Hand-over note, toy and gadget brand that sells only online

They want a foldable camera quadcopter under their own label, for beginners of 14 and up who film at home and in the garden. Volume is 100,000 a year. It will sell for about 45 dollars, so they need it ex works, with one battery, for under 14.

Their present supplier's drone comes back too often. It arrives cracked, or it breaks in the first week, and one broken part means a whole refund. Customers should be able to replace propellers and battery at home with nothing more than a small screwdriver.

What they ask for:
- Ready to fly, no more than 310 x 310 mm and 55 mm high.
- Folded by hand, propellers still on, within 190 x 140 mm in plan. Anything that pulls off without tools may lie beside it in the box.
- 130 g ready to fly at most. They would like to print 100 g.
- 9 minutes of hover on a charge. Near the end of the charge it must still lift 1.2 times its own weight.
- Holds its place indoors, without satellite reception.
- The customer aims the camera by hand, anywhere from level to straight down. It must never touch the table the drone stands on.
- If it drifts into a flat wall, the blades must not reach the wall.
- Survives a 1 m fall on to a hard floor.
- The battery changes without tools and cannot go in upside down. It charges from the USB Micro-B lead that they pack with all their toys, and must pass the UN 38.3 transport tests.
- Dry, calm weather only.

Our side: we have a tool room, moulding, presses, wire forming, machining, die casting, printing and painting, an electronics line and hand assembly. Heading, gear cutting, foam converting, motors, cells and camera modules come from regular suppliers nearby.

# The design

**What has to fold, and how far**

Flight time comes first, because it sets the propeller. Hover power falls as the propeller grows, so I want the largest blades that fit. Guards must stand outside them within 310 mm. I take 112 mm propellers on rotors 124 mm apart fore and aft and 134 mm across. That leaves 12 mm between blade tips fore and aft, and 22 mm across.

With fixed arms this measures 236 x 246 mm over the blades, far outside the 190 x 140 mm box space. So the arms fold. I could stack them, front pair above rear pair, which allows longer arms but needs arms at two heights and hence four arm moulds. I prefer all four in one plane, the front arms swinging aft and the rear ones forward, until the pods meet end to end along the flanks. Two handed arms then serve all four corners.

That choice fixes the arm length. The hinges are 92 mm apart. Each arm takes 32 mm to its rotor and 13.75 mm more to the end of its pod, so a pair uses 91.5 mm and 0.5 mm remains. Open, each arm stands at 60 degrees to the body's axis; closing it takes 120 degrees. With the blades turned parallel, at 55 degrees to the body, the folded drone is about 172 mm wide and 124 mm long.

**Lifting it for the money**

My tally is shells 30 g, boards and cameras 7, battery 23, arms with drives 41, propellers 6 and guards 6: 113 g. Each rotor therefore carries 28 g in hover. I estimate 6,000 rpm and 2.5 mN m for that.

Brushless motors would turn these blades directly, but four of them with their drivers do not suit a 14 dollar product. A small coreless brushed motor is cheap, but an 8 x 16 mm one gives 0.6 mN m steadily. Driving directly, it would need a far smaller propeller. Half the diameter doubles the ideal hover power, and 9 minutes becomes about 4.5. So I gear it: 10 teeth on 51, module 0.3, 5.1 to 1. At 90% efficiency the rotor gets 0.6 x 5.1 x 0.9 = 2.75 mN m against the 2.5 it needs. That tenth rests on my estimate, so hover torque and motor heat must be measured.

At full throttle the motor runs at 39,000 rpm on 4 V, and the rotor at 7,650. Thrust and torque grow with the square of speed, 1.62 times: 45 g and 4.06 mN m, against a peak of 4.13. The tooth force is 4.13 / 7.65 = 0.54 N, some 2 MPa in a 2.2 mm wide tooth, which favours moulded gears; fatigue, wear and heat at 39,000 rpm have to be tested. The large one is acetal and the pinion nylon.

The motor hangs shaft down in a tower beside the rotor post. The steel rotor shaft, 2.46 mm thick, runs in two sintered bushes whose middles are 18 mm apart. The gear's hub below and the propeller's sleeve above leave 0.4 mm of end play. Two flats drive the propeller and one M1.2 screw holds it, so the customer can change it.

**Hinges that stay open**

Each arm ends in a ring on a hollow 5.2 mm post of the lower shell. A screw up through the post pulls the upper shell down on to it, so the same screws close the body and make the hinges. A shoulder on the arm butts against the root's wall when open.

A loose arm would rattle, so a moulded leaf in the lower shell presses on a cam of the ring. I reckon 7 N/mm for the leaf on its anchor, still to be tested. It holds the arm on its stop with about 10 mN m and lets go at about 60, which is 60 / 32 = 1.9 N at the pod. But the leaf stays bent, and ABS creeps. The rotor's reaction, up to 4.4 mN m at steady speed and more as it speeds up, pushes the arm toward folding, so the hold left after months must be proved above that. A separate spring would cost four more pieces and their fitting.

The motor's two leads run in the channel under the arm and wind round a drum below the ring. Folding takes up 2.09 rad x 4 mm = 8.4 mm of lead. A slack loop in the root holds 10 mm, and a fork beyond it keeps any pull off the plug.

**Battery, boards and cameras**

Hover draws 12.5 W. Nine minutes of that is 1.9 Wh; a 3.7 V, 600 mAh cell holds 2.2 Wh, so on paper it lands with about 15% left. A hatch in the back would put the battery where the flight board and its plugs belong. Instead the pack slides into the belly from the tail, under four hooks. Its two lower edges are bevelled, and filled corners in the bay's mouth refuse it upside down. A tongue in its floor latches it; one thumb presses the tongue and slides the pack out. The cell lies on foam, with a foam pad and a bulkhead at each end. The pack is to have its own fuse, charger and Micro-B socket, so that it charges outside the drone.

Two brass blades take the current to the flight board, which lies level above the pack. The board has one driver per motor and limits each to 2 A; a motor takes 1.65 A at full throttle. A second small camera looks down through the belly and, with the gyroscope and barometer, holds position indoors. The front camera sits in a barrel that tilts between foam washers, whose friction should keep it where it is put, once checked on foam that has taken its set.

**Guards that come off**

Each guard is one polypropylene piece that pushes into a socket in the pod's outer wall, where a barbed prong holds it. With guards on, an arm folds only half way, so they come off for the box. A rib in the socket refuses a guard that is upside down.

**Making and building it**

At 100,000 a year, moulds pay for every plastic piece. Shells, arms, covers and pack are ABS, with walls of 1.0 to 1.1 mm. Propellers and guards are polypropylene, which bends where ABS would crack. Windows in the belly let the mould form leaves and hooks without slides; only the arms need one, for the guard's socket. Covers, guards, gears and pinions are the same at all four corners.

Each arm is built complete on the bench: bushes, motor with pinion, shaft with gear, then the cover, which also carries the landing foot. The lower shell takes cameras, lens and boards from above. The arms drop on their posts, the leads plug in and the upper shell closes. Propellers, pack and guards follow. For repair, eight screws open the body and free the arms.

**Check against the brief**

- Flying size: met, 274 x 277 mm over the guards and 47.9 mm high.
- Folded size: met, about 172 x 124 mm with propellers on and guards off.
- Mass: the 130 g limit is met by the 113 g tally. The 100 g they would like to print is missed. I see no cheap way to lose 13 g, as a smaller cell would soon cost them the 9 minutes. So I state 113 g, to be corrected once first samples are weighed: will they print that instead? Saving 13 g in the mouldings would take a quarter out of their 53 g of ABS. How thin the walls can get and still fill and survive the fall has to be worked out; the model doesn't have such walls.
- Hover for 9 minutes: not shown yet. 2.2 Wh at 12.5 W gives 10.6 minutes to empty, but the power is estimated and a cell gives less at 3.4 A; both are to be tested.
- Lift near the end of the charge: I estimate 38 g a rotor at 3.5 V, 1.35 times the weight. To be tested.
- Holding position indoors: to be tested.
- Camera: met. Level to straight down, and 2.9 mm above the table at the lowest point of its swing.
- Flat wall: met for clearance; stiffness to be tested. The guards reach at least 9 mm beyond the blades. Their struts are only 2 to 2.6 mm deep, and a hard push will bend them; if the blades then reach the wall, the struts and the rail, whose ends touch first, must be thicker.
- 1 m fall: to be tested.
- Battery: tool-free change and one way up are met. For Micro-B the tray has the window, but the socket isn't in the model yet. UN 38.3 is to be tested.
- Home repair: met for propellers (one screw) and battery.
- Arriving whole and outlasting the first week: not shown; boxed drones need drop tests, and samples repeated flights.
- Dry, calm weather: met; vents are open and nothing is sealed.
- Cost: not costed; a priced parts list must show under 14 dollars before release. Brushed motors, moulded gears and springs, shared pieces and nearly slide-free moulds serve it.

Some weak spots stay open. A cell fresh from the charger could drive a rotor to 49 g, which needs 4.4 mN m, a little over the motor's peak. The 2 A limit doesn't prevent that, so the controller must also cap the throttle on a full cell; brush life needs testing. The pack's middle lies 24 mm aft, which alone moves the balance by 23 x 24 / 113 = 5 mm; the nose parts must bring it back within 3 mm, and I will weigh first samples. Charging at 0.28 A takes over two hours.

design.py (build123d, millimetres) builds the pieces and their assembly, and ends with product, the parts list, where each made piece names the folder of its shop programs. Its other words: bodies: what moves as one, the first standing still; joins: how the copies of a body hold; joints: a tree, each at 0 in the pose drawn; after: joints that move first; holds_by: the pair that keeps a setting, or hand, or load; stops: copies that meet at the end of a range; couples: gears, screws, belts and cables; followers: pushed along until they touch; cables: drawn only; order: each copy with the way it comes from, and how far; show: about six seconds of the product at work; comes_out: pulls right out; limbs: a latch, tab or flap that bends as part of its piece; yearly: how many are made in a year; spec: the ratings, loads, sizes and flows of such a product; drives: what moves each axis; balances: it walks, flies, swims or balances. Part 1 of 3:

FILE: design.py
"""Folding camera quadcopter. The nose points to -x; the left side is -y."""

import math
from functools import cache

from build123d import *


# Axes
ROTOR_X, ROTOR_Y = 62, 67
ARM_ANGLE, ARM_LENGTH = 60, 32
FOLD = 180 - ARM_ANGLE  # folded, each arm lies along the flank
HINGE_X = ROTOR_X - ARM_LENGTH * math.cos(math.radians(ARM_ANGLE))
HINGE_Y = ROTOR_Y - ARM_LENGTH * math.sin(math.radians(ARM_ANGLE))
CORNERS = {"front left": (-1, -1), "rear left": (1, -1), "rear right": (1, 1), "front right": (-1, 1)}
BLADE_ANGLES = (-17, 11.5, 93, 118.5)

# Mouldings and their screws
WALL, RIB = 1.1, 1.0
DRAFT, FINE_DRAFT = 1.2, 0.6  # outer walls; ribs, bosses and bores
SCREW_D, SCREW_SHORT, SCREW_LONG = 1.4, 4, 5  # thread-forming screws
PILOT, CLEAR, BOSS, SKIN_BOSS = 1.1, 1.6, 3.1, 3  # the bosses under the back are slimmer
WELL, TUBE = 3.1, 5.2  # a sunk screw's counterbore and the tube round it

# Body: half outlines at the seam, from the nose aft
BELLY, SEAM, CROWN = 4.6, 19.5, 32.3
FLOOR = BELLY + WALL
BACK_RADIUS, CROWN_X = 570, -1
CREASE_Y, CREASE_DROP, SHOULDER_ANGLE, CREASE_RADIUS, RIM_BLEND = 15.3, 0.4, 18, 5, 0.6
NOSE_X, NOSE_RADIUS, TAIL_X, TAIL_RADIUS = -66, 85, 58, 82
WAIST = [(-6.9, 21.4), (44, 19.5), (62, 14.8)]
RIM = [(-68, 13.9), (-54, 24.5), (-13.5, 27.4), *WAIST]
FLANK = [(-61, 13.2), (-51.8, 22.4), (-8, 22.4), *WAIST]
NOSE_LEAN, CHEEK_LEAN, FLANK_LEAN = 14, 10, 2
BEVEL_Z, TAIL_BEVEL, QUARTER_BEVEL = 23.5, 31, 14
CHIN = [(-59.6, 13.3), (-42.9, 30), (70, 30)]
CHIN_Z, CHIN_LEAN, JOWL_LEAN = 14, 33, 28
BILGE_Z, BILGE_LEAN = 7, 38
BUTTON_X, BUTTON_D, BUTTON_GAP, BUTTON_NECK, NECK_END = 16.2, 9.2, 0.45, 3.4, 23
SPRING_Z, SPRING_ROOT, BUTTON_SCREW_X, PLUNGER_GAP = 25.8, 31, 33, 0.3  # the button's spring arm
PORT_X, PORT_Y, PORT_D, PORT_BORE = 14.5, 22.4, 4, 1.9  # the small boss in each flank
LENS_Z, LENS_TOP, LENS_HALF = 14.6, 25.3, 20.3
SHELL_SCREW = (27, 15.2)
HINGE_SEAT, BODY_SEAT = 16.4, 24.2  # the seats of the screws in the hinges and in the body

# Arm root, measured from its hinge: u out along the arm, v toward the side it folds to
ROOT = [(-31, 9.2), (0.3, 7), (4.5, 4.1)]
ROOF_Z, ROOF_RISE, ROOF_FALL = 24.2, 3, 6  # ridge over the hinge; degrees toward the body and to the sides
ROOF_EDGE, ROOF_FACET = 0.6, 0.55
JAW_Z, KNEE_U, BUTTRESS = 12.9, -10.7, (-18.5, 5.2)
LINK_Z, LINK_TOP, LINK_HALF, LINK_RAMP = 15.4, 21.8, 4.4, 1.4
JAW_PLAY, RING_BORE, DRUM_D = 0.1, 5.3, 7.2  # the ring stands on a drum, round which the motor's leads wind as the arm folds
SHOULDER = [(0, -3), (0, -6.8), (0.5, -6.8), (4.2, -4.2), (4.2, -3)]  # the open arm butts against the end of the root's outer wall
STOP_V, CLIP_U, CLIP_Z, CLIP_SLOT = -5.5, -25, (16, 18.5), 1  # the inner face of that wall's end; the fork that grips the two leads

# Detent: a leaf of 7 N/mm bears on a cam of the ring. It presses the open arm on its stop with 10 mN m, and lets it go at 60 mN m, 2 N on the pod.
NOSE_ANGLE, NOSE_SEAT, NOSE_D, CAM_R, CAM_FLANKS = 218, 5.25, 1.2, 5.2, (45, -30)  # the flanks' slopes, open and folded
LEAF_FACE, LEAF_LENGTH, LEAF_T, LEAF_Z, LEAF_PRELOAD = 5.3, 12, (1.1, 2.1), (15.5, 21.6), 0.45  # 0.3 of it is left once ring and stop have taken up their play
LEAF_MIDDLE, DETENT_LIFT = sum(LEAF_Z) / 2, CAM_R + NOSE_D / 2 - NOSE_SEAT + LEAF_PRELOAD

# Pod, measured from the rotor's axis, +x away from the body
POD_R, POD_END, POD_END_HALF, POD_CORNER = 11.5, -15.8, 6.5, 2.5
POD_Z, POD_DECK, POD_TOP, POD_EDGE = 11.6, 25.5, 26.5, 0.8
POST_D, POST_Z, POST_TOP = 6.3, 16.5, 37.1
SPOKES, SPOKE_STEP, SPOKE_TOP, VENT_R = 9, 35, 30, (3.9, 9.3)
TOWER_D, TOWER_TOP, DUCT_HALF, WEB_HALF = 10.1, 34, 1, 1.2
LUG_X, LUG_TOP = 12.1, 14.7  # folded, the two lugs on a side stand 0.5 apart
TONGUE_SCREW_X = -18.5
SOCKET_Z, SOCKET_W, SOCKET_H, SOCKET_END = 21.2, 6, 2.9, 5.5  # guard socket
KEY_HALF, KEY_H = 0.5, 0.7  # a rib on the socket's floor refuses a guard that is upside down
TONGUE_END, PRONG_T, PRONG_SLIT, PRONG_ROOT, BARB, BARB_BACK = 3.7, 1.3, 0.8, 11.2, 0.5, 60  # the guard's tongue and its catch
DISH_Z, FOOT_D, FOOT_DRAFT = 8.7, 5.4, 2

# Drive
MODULE, PINION_TEETH, GEAR_TEETH, SHIFT, BACKLASH = 0.3, 10, 51, 0.4, 0.1
MOTOR_X = -MODULE * (PINION_TEETH + GEAR_TEETH) / 2
MOTOR_D, MOTOR_L, MOTOR_SHAFT, MOTOR_REACH, MOTOR_Z = 8, 16, 1, 5, 15.3  # coreless motor 8 x 16
MOTOR_KNURL, PINION_BORE, MOTOR_RIBS = 1.04, 0.98, (-110, -40, 40, 110)
PINION_Z, PINION_FACE = 11.4, 3.2
GEAR_Z, GEAR_FACE, GEAR_RIM_R, GEAR_SPOKES, GEAR_HUB_D, GEAR_HUB = 12, 2.2, 6.3, 3, 4.4, (11.2, 16.1)
BUSH_BORE, BUSH_D, BUSH_L, BUSH_PROUD = 2.5, 4, 3, 0.2  # sintered bush 2.5 x 4 x 3
SHAFT_D, SHAFT_Z, SHAFT_L, SHAFT_FLATS, FLATS_L = 2.46, 10.9, 32, 2.1, 5.3
SHAFT_PROFILE = [(0, 0), (SHAFT_D / 2 - 0.3, 0), (SHAFT_D / 2, 0.3), (SHAFT_D / 2, SHAFT_L - 0.3), (SHAFT_D / 2 - 0.3, SHAFT_L), (0, SHAFT_L)]
PROP_SCREW_D, PROP_SCREW_PITCH, PROP_SCREW_L, PROP_TAP_DRILL, PROP_TAP_DEPTH, PROP_DRILL_DEPTH = 1.2, 0.25, 4, 0.95, 3.5, 4.4
PRESS, BUSH_PRESS, CRUSH = 0.06, 0.02, 0.2  # interference of the gear's hub on its knurl, of the bushes, and of the motor's crush ribs
PROP_PLAY = 0.06  # the propeller slips on the shaft's flats

# Propeller. Blade rows: radius, leading and trailing edge across, their heights, thickness, camber
PROP_R, TIP_CORNER = 56, 3
BLADE_EDGE = 0.7  # thick enough for the melt to fill
BLADE = [(2, 3, -3, 46.6, 46.1, 1.8, 0.1), (8, 5.6, -5.3, 46.4, 42.7, 1.6, 0.6), (14, 7.7, -7.7, 45.9, 39.2, 1.4, 1.1), (20, 8.2, -10.1, 45.6, 37.2, 1.3, 1.3),
         (26, 7.6, -9.1, 45.4, 38.4, 1.2, 1.1), (32, 6.9, -7.7, 45.2, 40.1, 1.1, 0.9), (38, 6.2, -6.6, 45, 41.4, 1.1, 0.7), (44, 5.6, -5.7, 44.9, 42.3, 1, 0.5),
         (50, 4.9, -4.9, 44.7, 43, 1, 0.4), (56.5, 4.2, -4.2, 44.6, 43.5, 0.9, 0.3)]
HUB_Z, HUB_TOP, HUB_LONG, HUB_D, HUB_SKEW = 45, 47.9, 12.6, 7.8, 15
SLEEVE_Z, SLEEVE_D, HUB_WELL, HUB_SEAT = 37.5, 5.8, 3.7, 44

# Guard. Rail rows: across, out, height, width, depth. Strut rows: height, width
RAIL = [(0, 64.9, 35, 2.4, 2.1), (6, 64.5, 34.1, 2.4, 2.1), (12, 63.4, 32, 2.4, 2.2), (18, 61.7, 29.8, 2.4, 2.2), (24, 59.7, 28.4, 2.4, 2.1), (30, 57.6, 28, 2.4, 2.1),
        (36, 55.4, 28.5, 2.5, 2.2), (42, 53.6, 29.6, 2.4, 2.2), (48, 52, 31.7, 2.3, 2.3), (54, 50, 36.1, 2.2, 2.5), (59, 47.3, 41.8, 1.5, 1.8)]
STRUT = [(21.2, 4.2), (21.1, 4.1), (21, 3.9), (20.9, 3.8), (20.8, 3.6), (20.8, 3.5), (21, 3.3), (21.4, 3.1), (22.2, 3), (23.4, 2.8), (25, 2.6), (26.9, 2.6), (28.6, 4)]
STRUT_START, STRUT_ANGLE, STRUT_LENGTH, STRUT_DEPTH = (7.9, 6.5), 33, 56, (2.6, 2)  # depth at the collar and at the rail
BAR_EDGE, COLLAR_R, COLLAR_ANGLE, COLLAR_EDGE = 0.5, 13.2, 48, 0.9

# Camera barrel, its clamp and the light
CAMERA_X, CAMERA_Z, BARREL_R, BARREL_HALF = -52, 9.6, 5.4, 6.9
TRUNNION_D, TRUNNION_END, TRUNNION_PLAY, CHEEK_Y = 3, 9.2, 0.1, 7.5
WASHER_D, WASHER_T = 8, 1  # foam, squeezed by a third between barrel and cheek
HOOD_D, HOOD_END, STOP_LUG_R, STOP_LUG_HALF, BARREL_PEG = 6.1, 6, 7.2, 0.6, (2.3, 2.9)
EYE_SIZE, EYE_BASE, EYE_BACK, EYE_D, EYE_L = 6, 2.2, -0.7, 4, 2.9  # 6 x 6 camera module
EYE_PLAY, RIBBON_SLOT = 0.05, (7, 1.6)  # the slot passes its flat cable, 6 wide
CLAMP_SCREW, CLAMP_Z = (-50.3, 13.2), LENS_Z + WALL
LIGHT_X, LIGHT_W, LIGHT_H, LIGHT_T, LIGHT_PAD = -55.4, 24, 8, 1, 1.5
FLOW_X, PAD_SIZE, PAD_T, PAD_CORNER = -33, 6, 4, 1
VIDEO_X, VIDEO_L, VIDEO_W, VIDEO_Z, VIDEO_T, VIDEO_HOLES = -32.5, 21, 24, 10.8, 0.8, [(-39.5, 9), (-25.5, -9)]

# Flight board
BOARD_L, BOARD_W, BOARD_T, BOARD_Z, BOARD_HOLE = 44, 32, 0.8, 21.5, (18, 13.9)
BOARD_TOP, BOARD_CORNER = BOARD_Z + BOARD_T, 1
PITCH, SOCKET_PIN, SOCKET_BODY, SOCKET_OFFSET, PLUG_TOP = 1.25, 0.5, (3, 3.2, 4.2), 0.45, 4.8  # PicoBlade 1.25 mm upright header
MOTOR_SOCKET, LIGHT_SOCKET, VIDEO_SOCKET = (12, 12.6), (-4.5, -12.6), (-3, 12.6)
BARO_AT, AERIAL_AT, WIRE_HOLE = (-12.6, 0), (5, -14), 0.7
BARO_D, BARO_BORE, BARO_RING_T, BARO_FOAM_T = 8, 4, 1.5, 3  # a ring of tape round the barometer, 0.95 high, carries a disc of open-cell foam clear of its port
SWITCH_SIZE, SWITCH_BODY, SWITCH_TOP, SWITCH_TRAVEL = 5.2, 0.9, 1.5, 0.25  # 5.2 x 5.2 tact switch

# Battery pack and its bay
PACK_X, PACK_HALF, PACK_Z, PACK_LID, PACK_WALL, BAY_PLAY = -10, 11.8, FLOOR, 18.2, 1, 0.2
PACK_KEY, PACK_LEAD = 2.4, 0.6  # the bevel of its two lower edges, by which it enters one way up only; the lead-in round its nose
HOOK_XS, HOOK_REACH, HOOK_T, HOOK_Z = ((4, 9), (36, 41)), 1.5, 1.4, PACK_LID + PACK_WALL + 0.15  # hooks on the bay's walls keep it down
PACK_SCREWS, PACK_BOARD_Z = [(x, s * 7.9) for x in (1, 53.2) for s in (1, -1)], 10.6
PACK_BOARD_X, PACK_BOARD_HALF, CELL_PAD_X = (-8.8, 4.5), 10.5, 2.6
CELL_X, CELL_L, CELL_W, CELL_T, CELL_HEAD = 6.8, 42, 20, 9, 4  # pouch cell 902040
TAPE_X, TAPE_L, TAPE_W, TAPE_T = 22, 24, 16, 1.5
END_PAD_H, END_PAD_Z, END_GAP = 5, 9.4, 1.1  # a pad of the same tape is squeezed between each end of the cell and a bulkhead
LATCH_ROOT, LATCH_END, LATCH_HALF, LATCH_BARB, LATCH_SWING = 38.5, 52, 5.1, (46.2, 48.7, 50.5), 7.2
GRIP_XS, GRIP_HALF, GRIP_PROUD = (44.6, 47.2, 49.8), 2.8, 1.2  # ribs for the thumb, which presses the latch and slides the pack out
CONTACT_Y, CONTACT_Z, CONTACT_T, CONTACT_EARS, CONTACT_LEG_X, CONTACT_TIP = 2.5, 13.1, 0.5, (-13.4, -11.3), -18.5, -4.8
BLADE_W, CONTACT_W, LEG_W, LEG_HOLE, LEG_PROUD = 2.2, 3.8, 1.4, 1.7, 0.8
JACK_L, JACK_HALF, JACK_H, JACK_PIN_X, JACK_HOLE, JACK_LEAD = 8.6, 5, 4, -2.3, 1.1, 0.6
USB_X, USB_W, USB_H = -6.1, 8.4, 3.2  # charging socket under the board, and the window for a USB Micro-B plug
SENSOR_PAD = (3, 0)  # the thermistor's lead


def tan(angle):
    return math.tan(math.radians(angle))


def both(half):
    """A whole outline from its half at +y."""
    return [*half, *((x, -y) for x, y in reversed(half))]


def four(x, y):
    return [(sx * x, sy * y) for sx, sy in CORNERS.values()]


def block(outline, z0, z1, lean=0, at=None, inside=0):
    """A drafted prism. The outline holds at height at; going up, each side leans in by its lean; inside moves all sides in."""
    leans = lean if isinstance(lean, list) else [lean] * len(outline)
    sides = list(zip(outline, outline[1:] + outline[:1]))
    turn = math.copysign(1, sum(a[0] * b[1] - a[1] * b[0] for a, b in sides))
    inward = [Vector(turn * (a[1] - b[1]), turn * (b[0] - a[0])).normalized() for a, b in sides]

    def level(z):
        by = [(z - (z0 if at is None else at)) * tan(a) + inside * math.hypot(1, tan(a)) for a in leans]
        corners = []
        for k, (x, y) in enumerate(outline):
            m, n = inward[k - 1], inward[k]
            sine = m.cross(n).Z
            corners.append((x + (by[k - 1] * n.Y - by[k] * m.Y) / sine, y + (by[k] * m.X - by[k - 1] * n.X) / sine, z))
        return corners

    low, high = level(z0), level(z1)
    walls = [[low[k - 1], low[k], high[k], high[k - 1]] for k in range(len(outline))]
    return Solid(Shell([Face(Wire.make_polygon(corners)) for corners in (low, high, *walls)]))


def rib(xs, ys, root, tip, draft=FINE_DRAFT):
    """A box that has its size at height tip and thickens toward height root."""
    outline = [(xs[0], ys[0]), (xs[1], ys[0]), (xs[1], ys[1]), (xs[0], ys[1])]
    return block(outline, min(root, tip), max(root, tip), draft if tip > root else -draft, at=tip)


def peg(at, d, root, tip, draft=FINE_DRAFT):
    """A round boss or core pin that is d across at height tip and thickens toward height root."""
    place = Plane((*at, tip), x_dir=(0, -1, 0) if math.hypot(*at) > 20 else (1, 0, 0), z_dir=(0, 0, root - tip))
    height = abs(root - tip)
    return Solid.make_cone(d / 2, d / 2 + height * tan(draft), height, place) if draft else Solid.make_cylinder(d / 2, height, place)


def arc_wall(x, radius, lean, at, inside=0):
    """All that lies behind the curved nose (x < 0) or ahead of the curved tail."""
    radii = [radius - (z - at) * tan(lean) - inside * math.hypot(1, tan(lean)) for z in (0, CROWN + 2)]
    return Solid.make_cone(*radii, CROWN + 2, Plane((x - math.copysign(radius, x), 0, 0), x_dir=(0, 1, 0), z_dir=(0, 0, 1)))


def at_corners(shape):
    """Four copies of a feature that is drawn at the rear right corner."""
    pair = [shape, shape.mirror(Plane.XZ)]
    return pair + [s.rotate(Axis.Z, 180) for s in pair]


def both_sides(shape):
    return [shape, shape.mirror(Plane.XZ)]


ROOT_PLACE = Location((HINGE_X, HINGE_Y, 0), (0, 0, ARM_ANGLE))
LEAF_PLACE = ROOT_PLACE * Location((0, 0, 0), (0, 0, NOSE_ANGLE + 90))  # the leaf's nose lies on -y and its root toward -x


# ---------------------------------------------------------------- body


@cache
def under_back(depth):
    """All that lies more than depth under the back: an arc lengthwise, with a low crown and sloping shoulders."""
    top, reach = BACK_RADIUS - depth, 20
    crease, edge = top - CREASE_DROP, top - CREASE_DROP - reach * tan(SHOULDER_ANGLE)
    with BuildPart() as back:
        with BuildSketch(Plane.YZ.rotated((0, -9, 0))) as section:
            with BuildLine():
                ThreePointArc((-CREASE_Y, crease), (0, top), (CREASE_Y, crease))
                Polyline((CREASE_Y, crease), (CREASE_Y + reach, edge), (CREASE_Y + reach, top - 40), (-CREASE_Y - reach, top - 40), (-CREASE_Y - reach, edge), (-CREASE_Y, crease))
            make_face()
            fillet(section.vertices().group_by(Axis.Y)[-1], CREASE_RADIUS - depth)
        revolve(axis=Axis.Y, revolution_arc=18)
    return back.part.moved(Location((CROWN_X, 0, CROWN - BACK_RADIUS)))


def flank_leans(front, rear):
    half = [-CHEEK_LEAN, front, rear, rear, rear]
    return [*half, rear, *reversed(half), -NOSE_LEAN]


@cache
def tail_bevels(inside):
    """All that the upper shell's tail and its two bevelled quarters leave standing."""
    (x0, y0), (x1, y1) = WAIST[1:]
    quarters = [(-80, y0 + (y0 - y1) * (x0 + 80) / (x1 - x0)), (x1, y1)]
    with BuildPart() as keep:
        add(block(both(quarters), SEAM - 2, CROWN + 1, QUARTER_BEVEL, BEVEL_Z, inside - 0.05))
        add(arc_wall(TAIL_X, TAIL_RADIUS, DRAFT, SEAM, inside), mode=Mode.INTERSECT)
        add(arc_wall(TAIL_X, TAIL_RADIUS, TAIL_BEVEL, BEVEL_Z, inside), mode=Mode.INTERSECT)
    return keep.part


@cache
def canopy(inside=0, depth=0):
    """The back with its wings, run straight down to the seam."""
    with BuildPart() as solid:
        add(block(both(RIM), SEAM, CROWN + 1, DRAFT, SEAM, inside))
        for limit in (arc_wall(NOSE_X, NOSE_RADIUS, DRAFT, SEAM, inside), tail_bevels(inside), under_back(depth)):
            add(limit, mode=Mode.INTERSECT)
        if not depth:
            back = solid.faces().filter_by(lambda f: f.normal_at().Z > 0.8)
            fillet([e for e in back.edges() if sum(e in f.edges() for f in back) == 1], RIM_BLEND)
    return solid.part


@cache
def root_top(inside):
    """The roofed upper half of the rear right root."""
    half, u0, u1 = 12, ROOT[-1][0] + 2, ROOT[0][0] - 2
    ridge = ROOF_Z - u0 * tan(ROOF_RISE) - inside
    eave = ridge - half * tan(ROOF_FALL)
    gable = Face(Wire.make_polygon([(u0, -half, 0), (u0, half, 0), (u0, half, eave), (u0, 0, ridge), (u0, -half, eave)]))
    with BuildPart() as root:
        add(block(both(ROOT), SEAM - bool(inside), CROWN, DRAFT, SEAM, inside))
        add(Solid.extrude(gable, (u1 - u0, 0, (u0 - u1) * tan(ROOF_RISE))), mode=Mode.INTERSECT)
        if not inside:
            chamfer([e for e in root.edges() if e.bounding_box().min.Z > SEAM + 1 and e.center().X > ROOT[0][0] + 2 and abs(e.center().Y) > 1], ROOF_EDGE)
            corner, way = Vector(*ROOT[1], ROOF_Z - ROOT[1][1] * tan(ROOF_FALL) - ROOF_FACET), Vector(ROOT[2]) - Vector(ROOT[1])
            facet = Plane(corner, z_dir=way.normalized().rotate(Axis.Z, 90) + Vector(0, 0, 3))
            add(both_sides(Solid.make_cylinder(8, 4, facet)), mode=Mode.SUBTRACT)
    return root.part.moved(ROOT_PLACE)


@cache
def root_bottom(inside):
    """The lower half of the rear right root: the jaw, and the buttress that runs down to the belly."""
    side = [(ROOT[0][0] - 3, BUTTRESS[1]), BUTTRESS, (KNEE_U, JAW_Z), (ROOT[-1][0] + 3, JAW_Z), (ROOT[-1][0] + 3, SEAM + 4), (ROOT[0][0] - 3, SEAM + 4)]
    with BuildPart() as root:
        add(block(both(ROOT), BELLY, SEAM + bool(inside), -DRAFT, SEAM, inside))
        add(block(side, -12, 12, inside=inside).rotate(Axis.X, 90), mode=Mode.INTERSECT)
    return root.part.moved(ROOT_PLACE)


def plinths(inside):
    """The blocks that carry the front roots up into the wings."""
    plinth = block(both(ROOT), SEAM, CROWN, DRAFT if inside else -DRAFT, SEAM, inside + 0.2 if inside else -0.3).moved(ROOT_PLACE).mirror(Plane.YZ)
    return both_sides(plinth & block(both(RIM), SEAM, CROWN + 1, DRAFT, SEAM, inside))


def arm_sweep(z0, z1, play, lean):
    """The room in the rear right root that its arm swings through. The outer wall's end stops it open, the inner wall's folded."""
    out, along, half = Vector(1, 0).rotate(Axis.Z, ARM_ANGLE), Vector(-1, 0), LINK_HALF + play
    aside, stop = out.rotate(Axis.Z, -90) * 9, out * (SHOULDER[0][0] - play)
    corners = [stop, stop + aside, aside + out * 12, Vector(0, 16), along * 16 + Vector(0, 4), along * 16 + Vector(0, -half), Vector(-1, -half)]
    return block([(HINGE_X + p.X, HINGE_Y + p.Y) for p in corners], z0, z1, lean)


def ports(d=PORT_D, length=2.4):
    """The small boss on the seam of each flank, or its bore."""
    return both_sides(Solid.make_cylinder(d / 2, length, Plane((PORT_X, PORT_Y, SEAM), x_dir=(1, 0, 0), z_dir=(0, -1, 0))))


@cache
def upper_hull(inside):
    """The upper shell without its wings: the outside, or the room at that distance inside it."""
    with BuildPart() as hull:
        add(block(both(FLANK), SEAM - bool(inside), CROWN + 1, DRAFT if inside else flank_leans(-DRAFT, DRAFT), SEAM, inside))
        add(plinths(inside))
        add(tail_bevels(inside), mode=Mode.INTERSECT)
        add(under_back(inside or RIM_BLEND + 0.1), mode=Mode.INTERSECT)
        add(at_corners(root_top(inside)))
    return hull.part


@cache
def lower_hull(inside):
    """The lower shell's outside, or the room at that distance inside it."""
    chin_leans = [-JOWL_LEAN, 0, 0, 0, -JOWL_LEAN, -CHIN_LEAN]
    with BuildPart() as hull:
        add(block(both(FLANK), BELLY + inside, SEAM + bool(inside), flank_leans(-FLANK_LEAN, -FLANK_LEAN), SEAM, inside))
        add(block(both(CHIN), BELLY - 1, SEAM + 2, chin_leans, CHIN_Z, inside), mode=Mode.INTERSECT)
        add(block(both(FLANK), BELLY - 0.6, SEAM + 2, -BILGE_LEAN, BILGE_Z, inside), mode=Mode.INTERSECT)
        add(arc_wall(TAIL_X, TAIL_RADIUS, -FLANK_LEAN, SEAM, inside), mode=Mode.INTERSECT)
        add(at_corners(root_bottom(inside)))
    return hull.part


SHELL_SCREWS = [(at, seat) for spot, seat in (((HINGE_X, HINGE_Y), HINGE_SEAT), (SHELL_SCREW, BODY_SEAT)) for at in four(*spot)]
BUTTON_Z = CROWN - (BUTTON_X - CROWN_X) ** 2 / (2 * BACK_RADIUS)
CLAMP_SCREWS = [(CLAMP_SCREW[0], s * CLAMP_SCREW[1]) for s in (1, -1)]
LIGHT_Z = CLAMP_Z + WALL


def make_upper_shell():
    with BuildPart() as fittings:
        add([peg(at, SKIN_BOSS, CROWN, seat + WALL) for at, seat in SHELL_SCREWS])
        for at in four(HINGE_X, HINGE_Y):  # thrust collars over the arms' rings
            add(peg(at, 2 * LINK_HALF - 1, CROWN, LINK_TOP + JAW_PLAY) - peg(at, RING_BORE, LINK_TOP, CROWN))
        add(peg((BUTTON_SCREW_X, 0), SKIN_BOSS, CROWN, SPRING_Z + RIB))
        add(both_sides(rib((LIGHT_X - 1, LIGHT_X + 2), (6, 6.7), CROWN, LIGHT_Z + LIGHT_H + 0.1)))  # these keep the light board down
    with BuildPart() as brow:  # the hollow behind the brow over the lens
        add(block(both(FLANK), LENS_TOP, CROWN, DRAFT, LENS_TOP, WALL).moved(Location((-(LENS_TOP - SEAM) * tan(NOSE_LEAN), 0, 0))))
        add(rib((NOSE_X, CLAMP_SCREW[0]), (-LENS_HALF + 0.5, LENS_HALF - 0.5), LENS_TOP, CROWN), mode=Mode.INTERSECT)
        add(under_back(WALL), mode=Mode.INTERSECT)
    with BuildPart() as shell:
        add(canopy())
        add(under_back(WALL), mode=Mode.SUBTRACT)
        add(upper_hull(0))
        add([p.split(Plane.XY.offset(SEAM)) for p in ports()])
        add([upper_hull(WALL), brow.part, *ports(PORT_BORE, 4)], mode=Mode.SUBTRACT)
        add(at_corners(arm_sweep(SEAM - 1, LINK_TOP + 2 * JAW_PLAY, 0.15, 0)), mode=Mode.SUBTRACT)
        add(rib((NOSE_X, CLAMP_SCREW[0]), (-LENS_HALF - 0.3, LENS_HALF + 0.3), SEAM - 1, LENS_TOP + 0.1), mode=Mode.SUBTRACT)
        add(fittings.part & (upper_hull(WALL / 2) + rib((-60, 55), (-50, 50), SEAM, HINGE_SEAT, 0)))
        add([peg(at, PILOT - 0.05, seat + WALL, seat + SCREW_LONG + (0.7 if seat > SEAM else 1.5)) for at, seat in SHELL_SCREWS], mode=Mode.SUBTRACT)
        add(peg((BUTTON_SCREW_X, 0), PILOT - 0.05, SPRING_Z + RIB, SPRING_Z + SCREW_SHORT + 0.5), mode=Mode.SUBTRACT)
        extrude(keyhole(BUTTON_Z - 2 * WALL, BUTTON_GAP), 3 * WALL, mode=Mode.SUBTRACT)
    return shell.part


def keyhole(z, gap):
    """The power button with its neck, in plan."""
    with BuildSketch(Plane.XY.offset(z)) as outline:
        with Locations((BUTTON_X, 0)):
            Circle(BUTTON_D / 2 + gap)
            Rectangle(NECK_END - BUTTON_X + gap / 4, BUTTON_NECK + 2 * gap, align=(Align.MIN, Align.CENTER))
    return outline.sketch


def make_power_button():
    """The cap lies flush in the back; its neck drops to a spring arm that is screwed under the shell."""
    under = BUTTON_Z - WALL - 0.1
    with BuildPart() as button:
        extrude(keyhole(under, 0), BUTTON_Z - under)
        with BuildSketch(Plane((BUTTON_X, 0, BUTTON_Z))):  # engraved power symbol
            Circle(3.1)
            Circle(2.4, mode=Mode.SUBTRACT)
            Rectangle(4, 2.4, align=(Align.MAX, Align.CENTER), mode=Mode.SUBTRACT)
            Rectangle(3.2, 0.7, align=(Align.MAX, Align.CENTER))
        extrude(amount=-0.2, mode=Mode.SUBTRACT)
        add(peg((BUTTON_X, 0), 2, under, BOARD_TOP + SWITCH_TOP + PLUNGER_GAP))  # plunger
        add(block(both([(NECK_END - WALL - 0.1, BUTTON_NECK / 2 - 0.1), (NECK_END - 0.1, BUTTON_NECK / 2 - 0.1)]), SPRING_Z, under, [-FINE_DRAFT, FINE_DRAFT, -FINE_DRAFT, -FINE_DRAFT], under))
        with BuildSketch(Plane.XY.offset(SPRING_Z)):
            with Locations((BUTTON_SCREW_X, 0)):
                Rectangle(BUTTON_SCREW_X - NECK_END + 0.5, BUTTON_NECK - 0.8, align=(Align.MAX, Align.CENTER))
                Circle(BOSS / 2 + 0.3)
                Circle(CLEAR / 2, mode=Mode.SUBTRACT)
        extrude(amount=RIB)
    return button.part


def leaf_form(z0, z1, grow=0):
    """The free length of the rear right detent leaf, thicker toward its root, with its nose. It is drawn as moulded: the cam bends it out by the preload."""
    tip, nose, root = NOSE_D / 2, NOSE_SEAT - LEAF_PRELOAD, (grow or -0.3) - LEAF_LENGTH
    outline = [(tip, -nose), (-tip, -nose), (-tip, -LEAF_FACE), (root, -LEAF_FACE), (root, -LEAF_FACE - LEAF_T[1]), (tip, -LEAF_FACE - LEAF_T[0])]
    radii = [tip + grow + (LEAF_MIDDLE - z) * tan(FINE_DRAFT) for z in (z0, z1)]
    return (block(outline, z0, z1, FINE_DRAFT, LEAF_MIDDLE, -grow) + Solid.make_cone(*radii, z1 - z0, Plane((0, -nose, z0)))).moved(LEAF_PLACE)


def detent():
    """The rear right leaf, with a lead-in for the ring on its nose, and its anchor: two ribs that make a hollow triangle with the root's wall."""
    with BuildPart() as anchor:
        add(rib((-LEAF_LENGTH - 7, -LEAF_LENGTH), (-LEAF_FACE - 5.2, -LEAF_FACE + 0.6), 0, LEAF_Z[1]).moved(LEAF_PLACE))
        add(rib((-2 * LEAF_LENGTH, -LEAF_LENGTH - WALL - 0.2), (-LEAF_FACE - 3.9, 0), CROWN, 1).moved(LEAF_PLACE), mode=Mode.SUBTRACT)
        add(rib((-2 * LEAF_LENGTH, -LEAF_LENGTH - 3), (-3 * LEAF_FACE, 0), CROWN, SEAM - 0.2).moved(LEAF_PLACE), mode=Mode.SUBTRACT)
        add((block(both(ROOT), 0, SEAM - 0.1) + block(both(ROOT), SEAM - 1, CROWN, DRAFT, SEAM, WALL + 0.2)).moved(ROOT_PLACE), mode=Mode.INTERSECT)
    lead = Plane((0, LEAF_PRELOAD - NOSE_SEAT, LEAF_Z[1]), x_dir=(1, 0, 0), z_dir=(0, 2, 1))
    return leaf_form(JAW_Z, LEAF_Z[1]) - Solid.make_cylinder(1.5, 1, lead).moved(LEAF_PLACE) + anchor.part


def belly_cores():
    """The hollows that open downward in the lower shell: screw wells, the board's posts, windows under the detent leaves and the pack's hooks, the slot under the lens's sill."""
    bay = PACK_HALF + BAY_PLAY
    sill = rib((NOSE_X, CAMERA_X - HOOD_END - 0.2), (-CHEEK_Y + 0.1, CHEEK_Y - 0.1), 0, LENS_Z - 0.1 - WALL)
    hooks = [window for x0, x1 in HOOK_XS for window in both_sides(rib((x0 - 0.2, x1 + 0.2), (bay - HOOK_REACH - 0.2, bay), BELLY - 1, HOOK_Z))]
    return [*(peg(at, WELL, 0, seat) for at, seat in SHELL_SCREWS), *(peg(at, CLEAR, 0, BOARD_Z - SCREW_SHORT - WALL) for at in four(*BOARD_HOLE)),
            *at_corners(leaf_form(BELLY, LEAF_Z[0], 0.25)), *hooks, sill]


def make_lower_shell():
    bay, shelf_x, cheek_top = PACK_HALF + BAY_PLAY, CAMERA_X + BARREL_R + 0.5, LENS_Z - 0.2
    with BuildPart() as fittings:
        add([peg(at, TUBE, 0, max(LINK_TOP, seat + 2 * WALL)) for at, seat in SHELL_SCREWS])  # hinge posts and screw tubes
        add([peg(at, DRUM_D, 0, LINK_Z - JAW_PLAY) for at in four(HINGE_X, HINGE_Y)])
        add([peg(at, BOSS + 0.3, 0, BOARD_Z) for at in four(*BOARD_HOLE)])
        fence = rib((BOARD_HOLE[0] - WALL / 2, BOARD_HOLE[0] + WALL / 2), (BOARD_HOLE[1] + 1, BOARD_W / 2 + 0.3 + WALL), 0, BOARD_TOP + 0.4)  # fences that locate the board
        add(at_corners(fence - rib((0, BOARD_L), (0, BOARD_W / 2 + 0.1), CROWN, BOARD_Z, 8)))
        add([peg(at, BOSS, 0, z) for spots, z in ((CLAMP_SCREWS, LENS_Z), (VIDEO_HOLES, VIDEO_Z)) for at in spots])
        add(both_sides(rib((PACK_X - 0.1 - WALL, TAIL_X), (bay, bay + WALL), 0, 12)))  # battery bay
        for xs in HOOK_XS:
            add(both_sides(rib(xs, (bay, bay + HOOK_T), 0, HOOK_Z + HOOK_T) + rib(xs, (bay - HOOK_REACH, bay + HOOK_T), HOOK_Z, HOOK_Z + HOOK_T)))
        add(rib((PACK_X - 0.1 - WALL, PACK_X - 0.1), (-bay - 0.5, bay + 0.5), 0, CONTACT_Z + 2))  # the contacts' ears drop between this wall and the next
        add(rib((CONTACT_EARS[0] - 0.3 - WALL, CONTACT_EARS[0] - 0.1), (-CONTACT_Y - CONTACT_W, CONTACT_Y + CONTACT_W), 0, CONTACT_Z + 2))
        add(both_sides(rib((CONTACT_LEG_X, PACK_X + 1), (CONTACT_Y - BLADE_W / 2 - 0.1, CONTACT_Y + BLADE_W / 2 + 0.1), SEAM, CONTACT_Z - 0.05, 6)), mode=Mode.SUBTRACT)
        add(both_sides(rib((CAMERA_X - 5.5, shelf_x + RIB), (CHEEK_Y - 0.5, CHEEK_Y + WALL + 0.1), 0, cheek_top)))  # camera pocket
        add(rib((shelf_x - 0.5, shelf_x + RIB + 0.2), (-CHEEK_Y, CHEEK_Y), 0, CAMERA_Z - STOP_LUG_HALF - 0.03))
        pocket = EYE_SIZE / 2 + 0.1  # downward camera
        add(rib((FLOW_X - pocket - WALL, FLOW_X + pocket + WALL), (-pocket - WALL, pocket + WALL), 0, FLOOR + 2))
        add(rib((FLOW_X - pocket, FLOW_X + pocket), (-pocket, pocket), FLOOR + 3, FLOOR), mode=Mode.SUBTRACT)
        add(at_corners(detent()))
        add(at_corners(rib((-2.2, SHOULDER[0][0] - 0.06), (SHOULDER[1][1], STOP_V), 0, SEAM - 0.1).moved(ROOT_PLACE)))  # buttresses of the stops
        clip = rib((CLIP_U - RIB / 2, CLIP_U + RIB / 2), (-2.2, 2.2), 0, CLIP_Z[1]) - rib((CLIP_U - 2, CLIP_U + 2), (-CLIP_SLOT / 2, CLIP_SLOT / 2), SEAM, CLIP_Z[0], 2)
        add(at_corners(clip.moved(ROOT_PLACE)))
        for x, y in ((-14, FLANK[1][1]), (4, 21)):  # tabs that line up the two shells
            add(both_sides(rib((x, x + WALL + 0.2), (y - WALL - 1.6, y - WALL - 0.2), 0, SEAM + 1.8) + rib((x + 0.1, x + WALL + 0.1), (y - WALL - 1, y), 0, SEAM - 0.2)))
    with BuildPart() as shell:
        add(lower_hull(0))
        add([p.split(Plane.XY.offset(SEAM), Keep.BOTTOM) for p in ports()])
        add([lower_hull(WALL), *ports(PORT_BORE, 4)], mode=Mode.SUBTRACT)
        add(at_corners(arm_sweep(JAW_Z + WALL, SEAM + 1, 0, -FINE_DRAFT)), mode=Mode.SUBTRACT)
        add(rib((NOSE_X, CLAMP_SCREW[0] + 2), (-LENS_HALF - 0.1, LENS_HALF + 0.1), SEAM + 1, LENS_Z - 0.1), mode=Mode.SUBTRACT)
        mouth = rib((TAIL_X - 6, TAIL_X + 1), (-bay, bay), SEAM + 1, FLOOR)
        add(mouth & block(both([(0, bay), (2 * TAIL_X, bay)]), FLOOR, SEAM + 1, [-45, 0, -45, 0], FLOOR + PACK_KEY - 0.1), mode=Mode.SUBTRACT)  # its two filled corners key the pack
        add(fittings.part & (lower_hull(WALL / 2) + rib((-60, 55), (-50, 50), CROWN, SEAM, 0)))
        add(rib((CAMERA_X - HOOD_END - 0.2, shelf_x), (-CHEEK_Y, CHEEK_Y), SEAM, 0), mode=Mode.SUBTRACT)
        saddle = TRUNNION_D / 2 + TRUNNION_PLAY
        with BuildSketch(Plane.XZ):
            with Locations((CAMERA_X, CAMERA_Z)):
                Circle(saddle)
                Polygon((-saddle, 0), (saddle, 0), (saddle + 0.1, 6), (-saddle - 0.1, 6), align=None)
        extrude(amount=TRUNNION_END + 0.4, both=True, mode=Mode.SUBTRACT)
        add(belly_cores(), mode=Mode.SUBTRACT)
        add([peg(at, SKIN_BOSS + 0.12, CROWN, seat + WALL) for at, seat in SHELL_SCREWS], mode=Mode.SUBTRACT)  # the upper shell's bosses drop in
        add([peg(at, CLEAR, seat - 1, seat + 2, 0) for at, seat in SHELL_SCREWS], mode=Mode.SUBTRACT)
        for spots, z in ((four(*BOARD_HOLE), BOARD_Z), (CLAMP_SCREWS, LENS_Z), (VIDEO_HOLES, VIDEO_Z)):
            add([peg(at, PILOT, z, z - SCREW_SHORT - 0.1) for at in spots], mode=Mode.SUBTRACT)
        with BuildSketch(Plane.XY.offset(BELLY)):  # vents, the downward camera's hole and the latch's window with its throat
            with Locations((2, 0), (16, 0), (30, 0)):
                with GridLocations(0, 3.6, 1, 5):
                    SlotOverall(10, 1.3)
            with Locations((FLOW_X + 0.5, 0)):
                with GridLocations(2.8, 17, 3, 2):
                    SlotOverall(5, 1.3, rotation=90)
            with Locations((FLOW_X, 0)):
                Circle(EYE_D / 2 + 0.2)
            with Locations((GRIP_XS[0] - 2, 0)):
                RectangleRounded(LATCH_BARB[2] + 0.15 - GRIP_XS[0] + 2, 2 * LATCH_HALF + 1, 0.4, align=(Align.MIN, Align.CENTER))
                Rectangle(TAIL_X, 2 * GRIP_HALF + 1, align=(Align.MIN, Align.CENTER))
        extrude(amount=WALL, mode=Mode.SUBTRACT)
    return shell.part


def lens_form(inside):
    return block(both(FLANK), LENS_Z - bool(inside), LENS_TOP + bool(inside), flank_leans(0, 0), SEAM, inside) & rib((NOSE_X, CLAMP_SCREW[0] + 4), (-LENS_HALF - inside * 2, LENS_HALF + inside * 2), LENS_TOP + 2, LENS_Z - 2)


def make_nose_lens():
    with BuildPart() as ears:
        with BuildSketch(Plane.XY.offset(LENS_Z)):
            for x, y in CLAMP_SCREWS:
                SlotCenterPoint((x - 3, y + math.copysign(3, y)), (x, y), 4.2)
            with Locations(*CLAMP_SCREWS):
                Circle(CLEAR / 2, mode=Mode.SUBTRACT)
        extrude(amount=WALL)
    with BuildPart() as lens:
        add(lens_form(0))
        add(block(both(FLANK), LENS_Z - 1, LENS_TOP + 1, flank_leans(0, 0), SEAM, WALL), mode=Mode.SUBTRACT)
        add(ears.part & lens_form(0))
    return lens.part


# ---------------------------------------------------------------- arm and pod


def teardrop(z, inside):
    """The pod's outline, so far inside its foot."""
    centre = Vector(POD_END + POD_CORNER, POD_END_HALF - POD_CORNER)
    big, small = POD_R - inside, POD_CORNER - inside
    normal = Vector(1, 0).rotate(Axis.Z, math.degrees(math.atan2(centre.Y, centre.X) - math.acos((big - small) / centre.length)))
    half = [normal * big, centre + normal * small, centre + (normal + Vector(-1, 0)).normalized() * small, centre + Vector(-small, 0)]
    (a, b, c, d), (e, f, g, h) = ([(p.X, s * p.Y, z) for p in half] for s in (1, -1))
    arc, line = Edge.make_three_point_arc, Edge.make_line
    return Face(Wire([arc(e, (big, 0, z), a), line(a, b), arc(b, c, d), line(d, h), arc(h, g, f), line(f, e)]))


def pod_form(z0, z1, inside=0):
    return Solid.extrude_taper(teardrop(z0, inside + (z0 - POD_Z) * tan(DRAFT)), (0, 0, z1 - z0), DRAFT)


def ring_cam(z0):
    """The land on the ring that the leaf's nose rides over. Its steep flank holds the arm open, and its gentle one folded."""
    grow, flanks = (LEAF_MIDDLE - z0) * tan(FINE_DRAFT), []
    for angle, slope in zip((NOSE_ANGLE, NOSE_ANGLE - FOLD), CAM_FLANKS):
        normal = Vector(1, 0).rotate(Axis.Z, angle + slope)
        touch, way = Vector(NOSE_SEAT, 0).rotate(Axis.Z, angle) - normal * (NOSE_D / 2 - grow), normal.rotate(Axis.Z, -math.copysign(90, slope))
        flanks.append([touch - way * 1.5, touch + way * 3])
    with BuildPart() as cam:
        with BuildSketch(Plane.XY.offset(z0)):
            Polygon((0, 0), *flanks[1], Vector(3 * CAM_R, 0).rotate(Axis.Z, NOSE_ANGLE - FOLD / 2), *reversed(flanks[0]), align=None)
            Circle(CAM_R + grow, mode=Mode.INTERSECT)
        extrude(amount=LINK_TOP - 0.4 - z0, taper=FINE_DRAFT)
    return cam.part


@cache
def link_form(z0):
    """The outer arm from its ring to the pod, run down to z0."""
    half = LINK_HALF + (LINK_Z - z0) * tan(DRAFT)
    with BuildPart() as link:
        with BuildSketch(Plane.XY.offset(z0)):
            with BuildLine():
                ThreePointArc((-ARM_LENGTH, half), (-ARM_LENGTH - half, 0), (-ARM_LENGTH, -half))
                Polyline((-ARM_LENGTH, -half), (POD_END + 1, -half), (POD_END + 1, half), (-ARM_LENGTH, half))
            make_face()
        extrude(amount=LINK_TOP - z0, taper=DRAFT)
        chamfer(link.edges().group_by(Axis.Z)[-1], 0.3)
        add([part.moved(Location((-ARM_LENGTH, 0, 0))) for part in (block(SHOULDER, z0, LINK_TOP - 0.4, FINE_DRAFT, LINK_Z), ring_cam(z0))])
        with BuildSketch(Plane.XZ):  # the ramp up to the pod
            Polygon((POD_END - LINK_RAMP, LINK_TOP), (POD_END + 1, LINK_TOP), (POD_END + 1, LINK_TOP + LINK_RAMP + 1), align=None)
        extrude(amount=LINK_HALF - 0.5, both=True)
    return link.part


def guard_socket(start):
    """The core that draws out along +x, with a groove for the key. The socket is open at its inner end, where the guard's barb catches."""
    core = rib((-SOCKET_H / 2, SOCKET_H / 2), (-SOCKET_W / 2, SOCKET_W / 2), start, SOCKET_END - 0.3)
    key = rib((SOCKET_H / 2 - KEY_H, SOCKET_H), (-KEY_HALF, KEY_HALF), SOCKET_END - 1, POD_R + 1)
    return (core - key).rotate(Axis.Y, 90).moved(Location((0, 0, SOCKET_Z)))


def lead_in(x, d, mouth, way):
    return Solid.make_cone(d / 2 + 0.35, d / 2 - 0.15, 0.7, Plane((x, 0, mouth - 0.1 * way), z_dir=(0, 0, way)))


def bush_seat(mouth, way):
    """The bush is pressed in lightly, and is trapped between the seat's floor and the hub of gear or propeller."""
    return peg((0, 0), BUSH_D - BUSH_PRESS, mouth - way, mouth + way * (BUSH_L - BUSH_PROUD), 0) + lead_in(0, BUSH_D, mouth, way)


def motor_seat():
    """Four straight ribs guide the motor up a drafted bore; near its top they rise to wedges, which the motor crushes."""
    top, guide_d, wedge_d, wedge_length = MOTOR_Z + MOTOR_L, 0.9, (0.5, 0.8), 4
    guides, wedges = ([Vector(MOTOR_X, 0) + Vector(r, 0).rotate(Axis.Z, a) for a in MOTOR_RIBS] for r in ((MOTOR_D + 0.04 + guide_d) / 2, (MOTOR_D - CRUSH + wedge_d[1]) / 2))
    with BuildPart() as core:
        add(peg((MOTOR_X, 0), MOTOR_D + 0.15, POST_Z - 1, top))
        add([peg((p.X, p.Y), guide_d, POST_Z - 2, top + 1, 0) for p in guides], mode=Mode.SUBTRACT)
        add([Solid.make_cone(wedge_d[0] / 2, wedge_d[1] / 2, wedge_length, Plane((p.X, p.Y, top - wedge_length))) for p in wedges], mode=Mode.SUBTRACT)
        add(lead_in(MOTOR_X, MOTOR_D, POST_Z, 1))
    return core.part


def pod_top_cores():
    """The hollows that open upward in the arm: upper bush seat, the vents between the spokes, the slot and vent over the motor."""
    motor_top, floor = MOTOR_Z + MOTOR_L, POD_DECK - WALL - 0.2
    sector = [Vector(r, 0).rotate(Axis.Z, side * SPOKE_STEP / 2) / math.cos(math.radians(SPOKE_STEP / 2)) for r, side in ((VENT_R[0], 1), (VENT_R[1], 1), (VENT_R[1], -1), (VENT_R[0], -1))]
    vent = block([(p.X, p.Y) for p in sector], floor, POD_DECK + 0.1, -DRAFT, floor, RIB / 2 + 0.15)
    return [bush_seat(POST_TOP, -1), *(vent.rotate(Axis.Z, SPOKE_STEP * (k + 1 - SPOKES / 2)) for k in range(SPOKES - 1)),
            rib((MOTOR_X - MOTOR_D / 2 - 1.2, MOTOR_X + 1.6), (-DUCT_HALF, DUCT_HALF), TOWER_TOP + 1, motor_top),
            peg((MOTOR_X, 0), MOTOR_D - 2, TOWER_TOP + 1, motor_top)]


@cache
def arm_skin():
    """The arm's outer form, solid and run down to the pod's foot."""
    with BuildPart() as skin:
        add(pod_form(POD_Z, POD_TOP))
        fillet(skin.edges().group_by(Axis.Z)[-1], POD_EDGE)
        loft([teardrop(POD_DECK, WALL + 0.5), teardrop(POD_TOP + 0.5, WALL + 0.3)], ruled=True, mode=Mode.SUBTRACT)
        add(link_form(POD_Z))
        add([peg((0, 0), POST_D, POD_Z, POST_TOP), peg((LUG_X, 0), BOSS, POD_Z, LUG_TOP)])
        with BuildPart(mode=Mode.PRIVATE) as tower:
            add(peg((MOTOR_X, 0), TOWER_D, POD_DECK - 0.5, TOWER_TOP))
            fillet(tower.edges().group_by(Axis.Z)[-1], 0.6)
            add(rib((POD_END + 0.45, MOTOR_X), (-DUCT_HALF - RIB - 0.2, DUCT_HALF + RIB + 0.2), POD_DECK - 0.5, TOWER_TOP - 1))
            add(rib((MOTOR_X, 0), (-WEB_HALF, WEB_HALF), POD_DECK - 0.5, SPOKE_TOP + 1))
        add(tower.part)
        with BuildPart(mode=Mode.PRIVATE) as spoke:
            add(rib((POST_D / 2 - 0.5, POD_R - 1), (-RIB / 2 + 0.05, RIB / 2 - 0.05), POD_DECK - 0.5, SPOKE_TOP))
            split(bisect_by=Plane((POD_R - 1.3, 0, POD_TOP - 0.2), z_dir=(SPOKE_TOP - POD_TOP, 0, POD_R - 2 - POST_D / 2)), keep=Keep.BOTTOM)
        with PolarLocations(0, SPOKES, -SPOKE_STEP * (SPOKES - 1) / 2, SPOKE_STEP * SPOKES):
            add(spoke.part)
    return skin.part

def make_arm_a():
    """The arm of the clockwise rotors: it folds toward +y."""
    ceiling, ring, channel, motor_top = POD_DECK - WALL, (-ARM_LENGTH, 0), LINK_HALF - WALL - 0.1, MOTOR_Z + MOTOR_L
    with BuildPart() as room:
        add(pod_form(POD_Z, ceiling, WALL))
        add(rib((-ARM_LENGTH + 2, POD_END + 2), (-channel, channel), POD_Z, LINK_TOP - WALL))
        add(peg(ring, 2 * LINK_HALF - 0.9, LINK_TOP, POD_Z), mode=Mode.SUBTRACT)
        add(peg((TONGUE_SCREW_X, 0), BOSS, LINK_TOP, POD_Z), mode=Mode.SUBTRACT)
        add(link_form(POD_Z) & rib((-2 * ARM_LENGTH, POD_END + 1), (-9, 9), POD_Z, LINK_Z, 0))
        add(rib((POD_END + 0.5, POD_END + 2), (-LINK_HALF, LINK_HALF), POD_Z, LINK_Z))
        add([peg((0, 0), POST_D - 0.2, POD_TOP, POST_Z), peg((MOTOR_X, 0), TOWER_D + 0.2, POD_TOP, POST_Z),  # post and motor sleeve
             rib((POD_END, MOTOR_X), (-LINK_HALF, LINK_HALF), POD_TOP, POST_Z), rib((MOTOR_X, 0), (-WEB_HALF, WEB_HALF), POD_TOP, POST_Z + 1),  # cheeks and web that tie them to the outer arm
             rib((SOCKET_END, POD_R), (-SOCKET_W / 2 - WALL, SOCKET_W / 2 + WALL), POD_TOP, SOCKET_Z - SOCKET_H / 2 - WALL)], mode=Mode.SUBTRACT)
    with BuildPart() as arm:
        add(arm_skin())
        add(room.part, mode=Mode.SUBTRACT)
        add([*pod_top_cores(), guard_socket(POD_R + 1)], mode=Mode.SUBTRACT)
        add([peg(ring, RING_BORE, POD_Z, LINK_TOP), peg((0, 0), SHAFT_D + 0.5, POST_Z, POST_TOP), bush_seat(POST_Z, 1), motor_seat(),
             peg((LUG_X, 0), PILOT, POD_Z, LUG_TOP), peg((TONGUE_SCREW_X, 0), PILOT, LINK_Z, LINK_Z + 3.6)], mode=Mode.SUBTRACT)
        add([rib((MOTOR_X - MOTOR_D / 2 - 1.1, MOTOR_X), (-DUCT_HALF, DUCT_HALF), POST_Z, motor_top),  # the leads' duct
             rib((POD_END - 0.5, MOTOR_X), (-channel + 0.4, channel - 0.4), LINK_Z, LINK_TOP - WALL)], mode=Mode.SUBTRACT)
        add(lead_in(-ARM_LENGTH, RING_BORE, LINK_Z, 1), mode=Mode.SUBTRACT)
    return arm.part


def make_arm_b():
    with BuildPart() as arm:
        add(make_arm_a())
        mirror(about=Plane.XZ, mode=Mode.REPLACE)
    return arm.part


def cover_skin():
    """The pod cover's flange, dish and foot, solid."""
    under = POD_Z - WALL
    with BuildPart() as skin:
        with BuildSketch(Plane.XY.offset(under)):
            add(teardrop(0, 0))
            with Locations((LUG_X, 0)):
                Circle(BOSS / 2 + 0.1)
        extrude(amount=WALL)
        loft([teardrop(DISH_Z, 2), teardrop(under, 0.9)], ruled=True)
        add(peg((0, 0), FOOT_D, under, 0, FOOT_DRAFT))
    return skin.part


def tongue(z0, z1):
    """The cover's tongue, which shuts the channel under the outer arm."""
    return rib((TONGUE_SCREW_X - 2, POD_END + WALL / 2), (-LINK_HALF + 0.4, LINK_HALF - 0.4), z0, z1, 0)


def make_pod_cover():
    with BuildPart() as cover:
        add(cover_skin())
        loft([teardrop(DISH_Z + WALL, 2.45), teardrop(POD_Z, 2.2)], ruled=True, mode=Mode.SUBTRACT)
        add(block(both([(POD_END, LINK_HALF - 0.2), (POD_END + WALL, LINK_HALF - 0.2)]), POD_Z, LINK_Z, [FINE_DRAFT, FINE_DRAFT, FINE_DRAFT, -FINE_DRAFT]))
        add(tongue(LINK_Z - WALL, LINK_Z))
        add(peg((0, 0), FOOT_D - 2 * WALL, POD_Z, WALL, FOOT_DRAFT), mode=Mode.SUBTRACT)  # narrower than the gear's hub, which rests here while the propeller is off
        add(rib((MOTOR_X - MOTOR_D / 2 - 0.5, MOTOR_X - 2.5), (-1.2, 1.2), DISH_Z + 0.5, MOTOR_Z - 0.1))  # keeps the motor up
        with BuildSketch(Plane.XY.offset(POD_Z)):  # pilot lip
            Circle(POD_R - WALL - 0.15)
            Circle(POD_R - WALL - 1.05, mode=Mode.SUBTRACT)
            Rectangle(POD_R, 2 * POD_R, align=(Align.MAX, Align.CENTER), mode=Mode.SUBTRACT)
        extrude(amount=0.9)
        with Locations((LUG_X, 0, POD_Z), (TONGUE_SCREW_X, 0, LINK_Z)):
            Hole(CLEAR / 2, WALL)
    return cover.part


# ---------------------------------------------------------------- drive


def toothed(teeth, shift, thinning, addendum):
    """Involute teeth of 20 degrees, with one tooth on +x."""
    pitch = MODULE * teeth / 2
    base, root, tip = pitch * math.cos(math.radians(20)), pitch + MODULE * (shift - 1.25), pitch + MODULE * (shift + addendum)

    def flank(radius, tooth, side):
        pressure = math.acos(min(base / radius, 1))
        half = (MODULE * (math.pi / 2 + 2 * shift * tan(20)) - thinning) / (2 * pitch) + tan(20) - math.radians(20) - math.tan(pressure) + pressure
        angle = 2 * math.pi * tooth / teeth + side * half
        return radius * math.cos(angle), radius * math.sin(angle)

    start, edges = max(root, base), []
    for k in range(teeth):
        for side in (-1, 1):
            edges.append(Edge.make_three_point_arc(*(flank(r, k, side) for r in (start, (start + tip) / 2, tip))))
            if root < base:
                edges.append(Edge.make_line(flank(root, k, side), flank(base, k, side)))
        edges += [Edge.make_line(flank(tip, k, -1), flank(tip, k, 1)), Edge.make_line(flank(root, k, 1), flank(root, k + 1, -1))]
    return Face(Wire(edges))


def make_main_gear():
    with BuildPart() as gear:
        with BuildSketch(Plane.XY.offset(GEAR_Z)):
            add(toothed(GEAR_TEETH, -SHIFT, BACKLASH, 1), rotation=180 + 180 / GEAR_TEETH)  # a gap faces the pinion
            Circle(GEAR_RIM_R, mode=Mode.SUBTRACT)
            with PolarLocations(0, GEAR_SPOKES):
                Rectangle(GEAR_RIM_R + 0.3, 1.5, align=(Align.MIN, Align.CENTER))
        extrude(amount=GEAR_FACE)
        add([peg((0, 0), GEAR_HUB_D, GEAR_Z + GEAR_FACE, z, 0) for z in GEAR_HUB])
        with Locations(Plane((0, 0, GEAR_HUB[0]), z_dir=(0, 0, -1))):
            CounterSinkHole((SHAFT_D - PRESS) / 2, SHAFT_D / 2 + 0.25)
    return gear.part


def make_pinion():
    with BuildPart() as pinion:
        with BuildSketch(Plane.XY.offset(PINION_Z)):
            add(toothed(PINION_TEETH, SHIFT, 0, 0.85))
            Circle(PINION_BORE / 2, mode=Mode.SUBTRACT)
        extrude(amount=PINION_FACE)
    return pinion.part


def make_rotor_shaft():
    """Knurled at its foot for the gear, with two flats at its top for the propeller."""
    with BuildPart() as shaft:
        with BuildSketch(Plane.XZ):
            Polygon(*SHAFT_PROFILE, align=None)
        revolve(axis=Axis.Z)
        add(both_sides(rib((-SHAFT_D, SHAFT_D), (SHAFT_FLATS / 2, SHAFT_D), SHAFT_L - FLATS_L, SHAFT_L, 0)), mode=Mode.SUBTRACT)
        with Locations((0, 0, SHAFT_L)):
            CounterBoreHole(PROP_TAP_DRILL / 2, PROP_SCREW_D / 2, PROP_TAP_DEPTH, PROP_DRILL_DEPTH)
    return shaft.part


def make_bush():
    with BuildPart() as bush:
        Cylinder(BUSH_D / 2, BUSH_L, align=(Align.CENTER, Align.CENTER, Align.MIN))
        Hole(BUSH_BORE / 2)
        chamfer(bush.edges().filter_by(GeomType.CIRCLE), 0.15)
    return bush.part


def motor_can():
    """The front face lies on z = 0 and the shaft points to +z."""
    with BuildPart() as can:
        Cylinder(MOTOR_D / 2, MOTOR_L, align=(Align.CENTER, Align.CENTER, Align.MAX))
        fillet(can.edges().group_by(Axis.Z)[-1], 0.4)
        Cylinder(1.5, 0.5, align=(Align.CENTER, Align.CENTER, Align.MIN))
        with Locations((0, 0, -MOTOR_L)):
            Cylinder(MOTOR_D / 2 - 0.5, 0.8, mode=Mode.SUBTRACT)
        with Locations((0, 0, 0.5)):
            Hole(MOTOR_SHAFT / 2 + 0.03, MOTOR_L - 1.5)
    return can.part


def motor_shaft():
    with BuildPart() as shaft:
        with Locations((0, 0, MOTOR_REACH)):
            Cylinder(MOTOR_SHAFT / 2, MOTOR_REACH + MOTOR_L - 3, align=(Align.CENTER, Align.CENTER, Align.MAX))
        chamfer(shaft.edges().group_by(Axis.Z)[-1], 0.1)
        with BuildSketch(Plane.XY.offset(MOTOR_Z - PINION_Z - 0.3)):  # straight knurl under the pinion
            with PolarLocations(MOTOR_KNURL / 2 - 0.06, 10):
                Circle(0.06)
        extrude(amount=0.6 - PINION_FACE)
    return shaft.part


def make_motor_can_a():
    return motor_can()


def make_motor_can_b():
    return motor_can()


def make_motor_shaft_a():
    return motor_shaft()


def make_motor_shaft_b():
    return motor_shaft()


def camber_line(row, hand, lift=0):
    """Leading edge, middle and trailing edge of a blade row; lift 1 gives its upper face, -1 its lower."""
    r, lead, trail, high, low, thickness, camber = row
    edge = lift * BLADE_EDGE / 2
    return [(r, hand * lead, high + edge), (r, hand * (lead + trail) / 2, (high + low) / 2 + camber + lift * thickness / 2), (r, hand * trail, low + edge)]


def blade_rows():
    """The blade's rows, with one more on a fair curve between each two."""
    first, last = (tuple(2 * a - b for a, b in zip(*pair)) for pair in (BLADE[:2], BLADE[:-3:-1]))
    padded, rows = [first, *BLADE, last], BLADE[:1]
    for k, row in enumerate(BLADE[1:]):
        rows += [tuple((9 * (b + c) - a - d) / 16 for a, b, c, d in zip(*padded[k:k + 4])), row]
    return rows


def hub_well():
    return peg((0, 0), HUB_WELL, HUB_TOP + 1, HUB_SEAT)
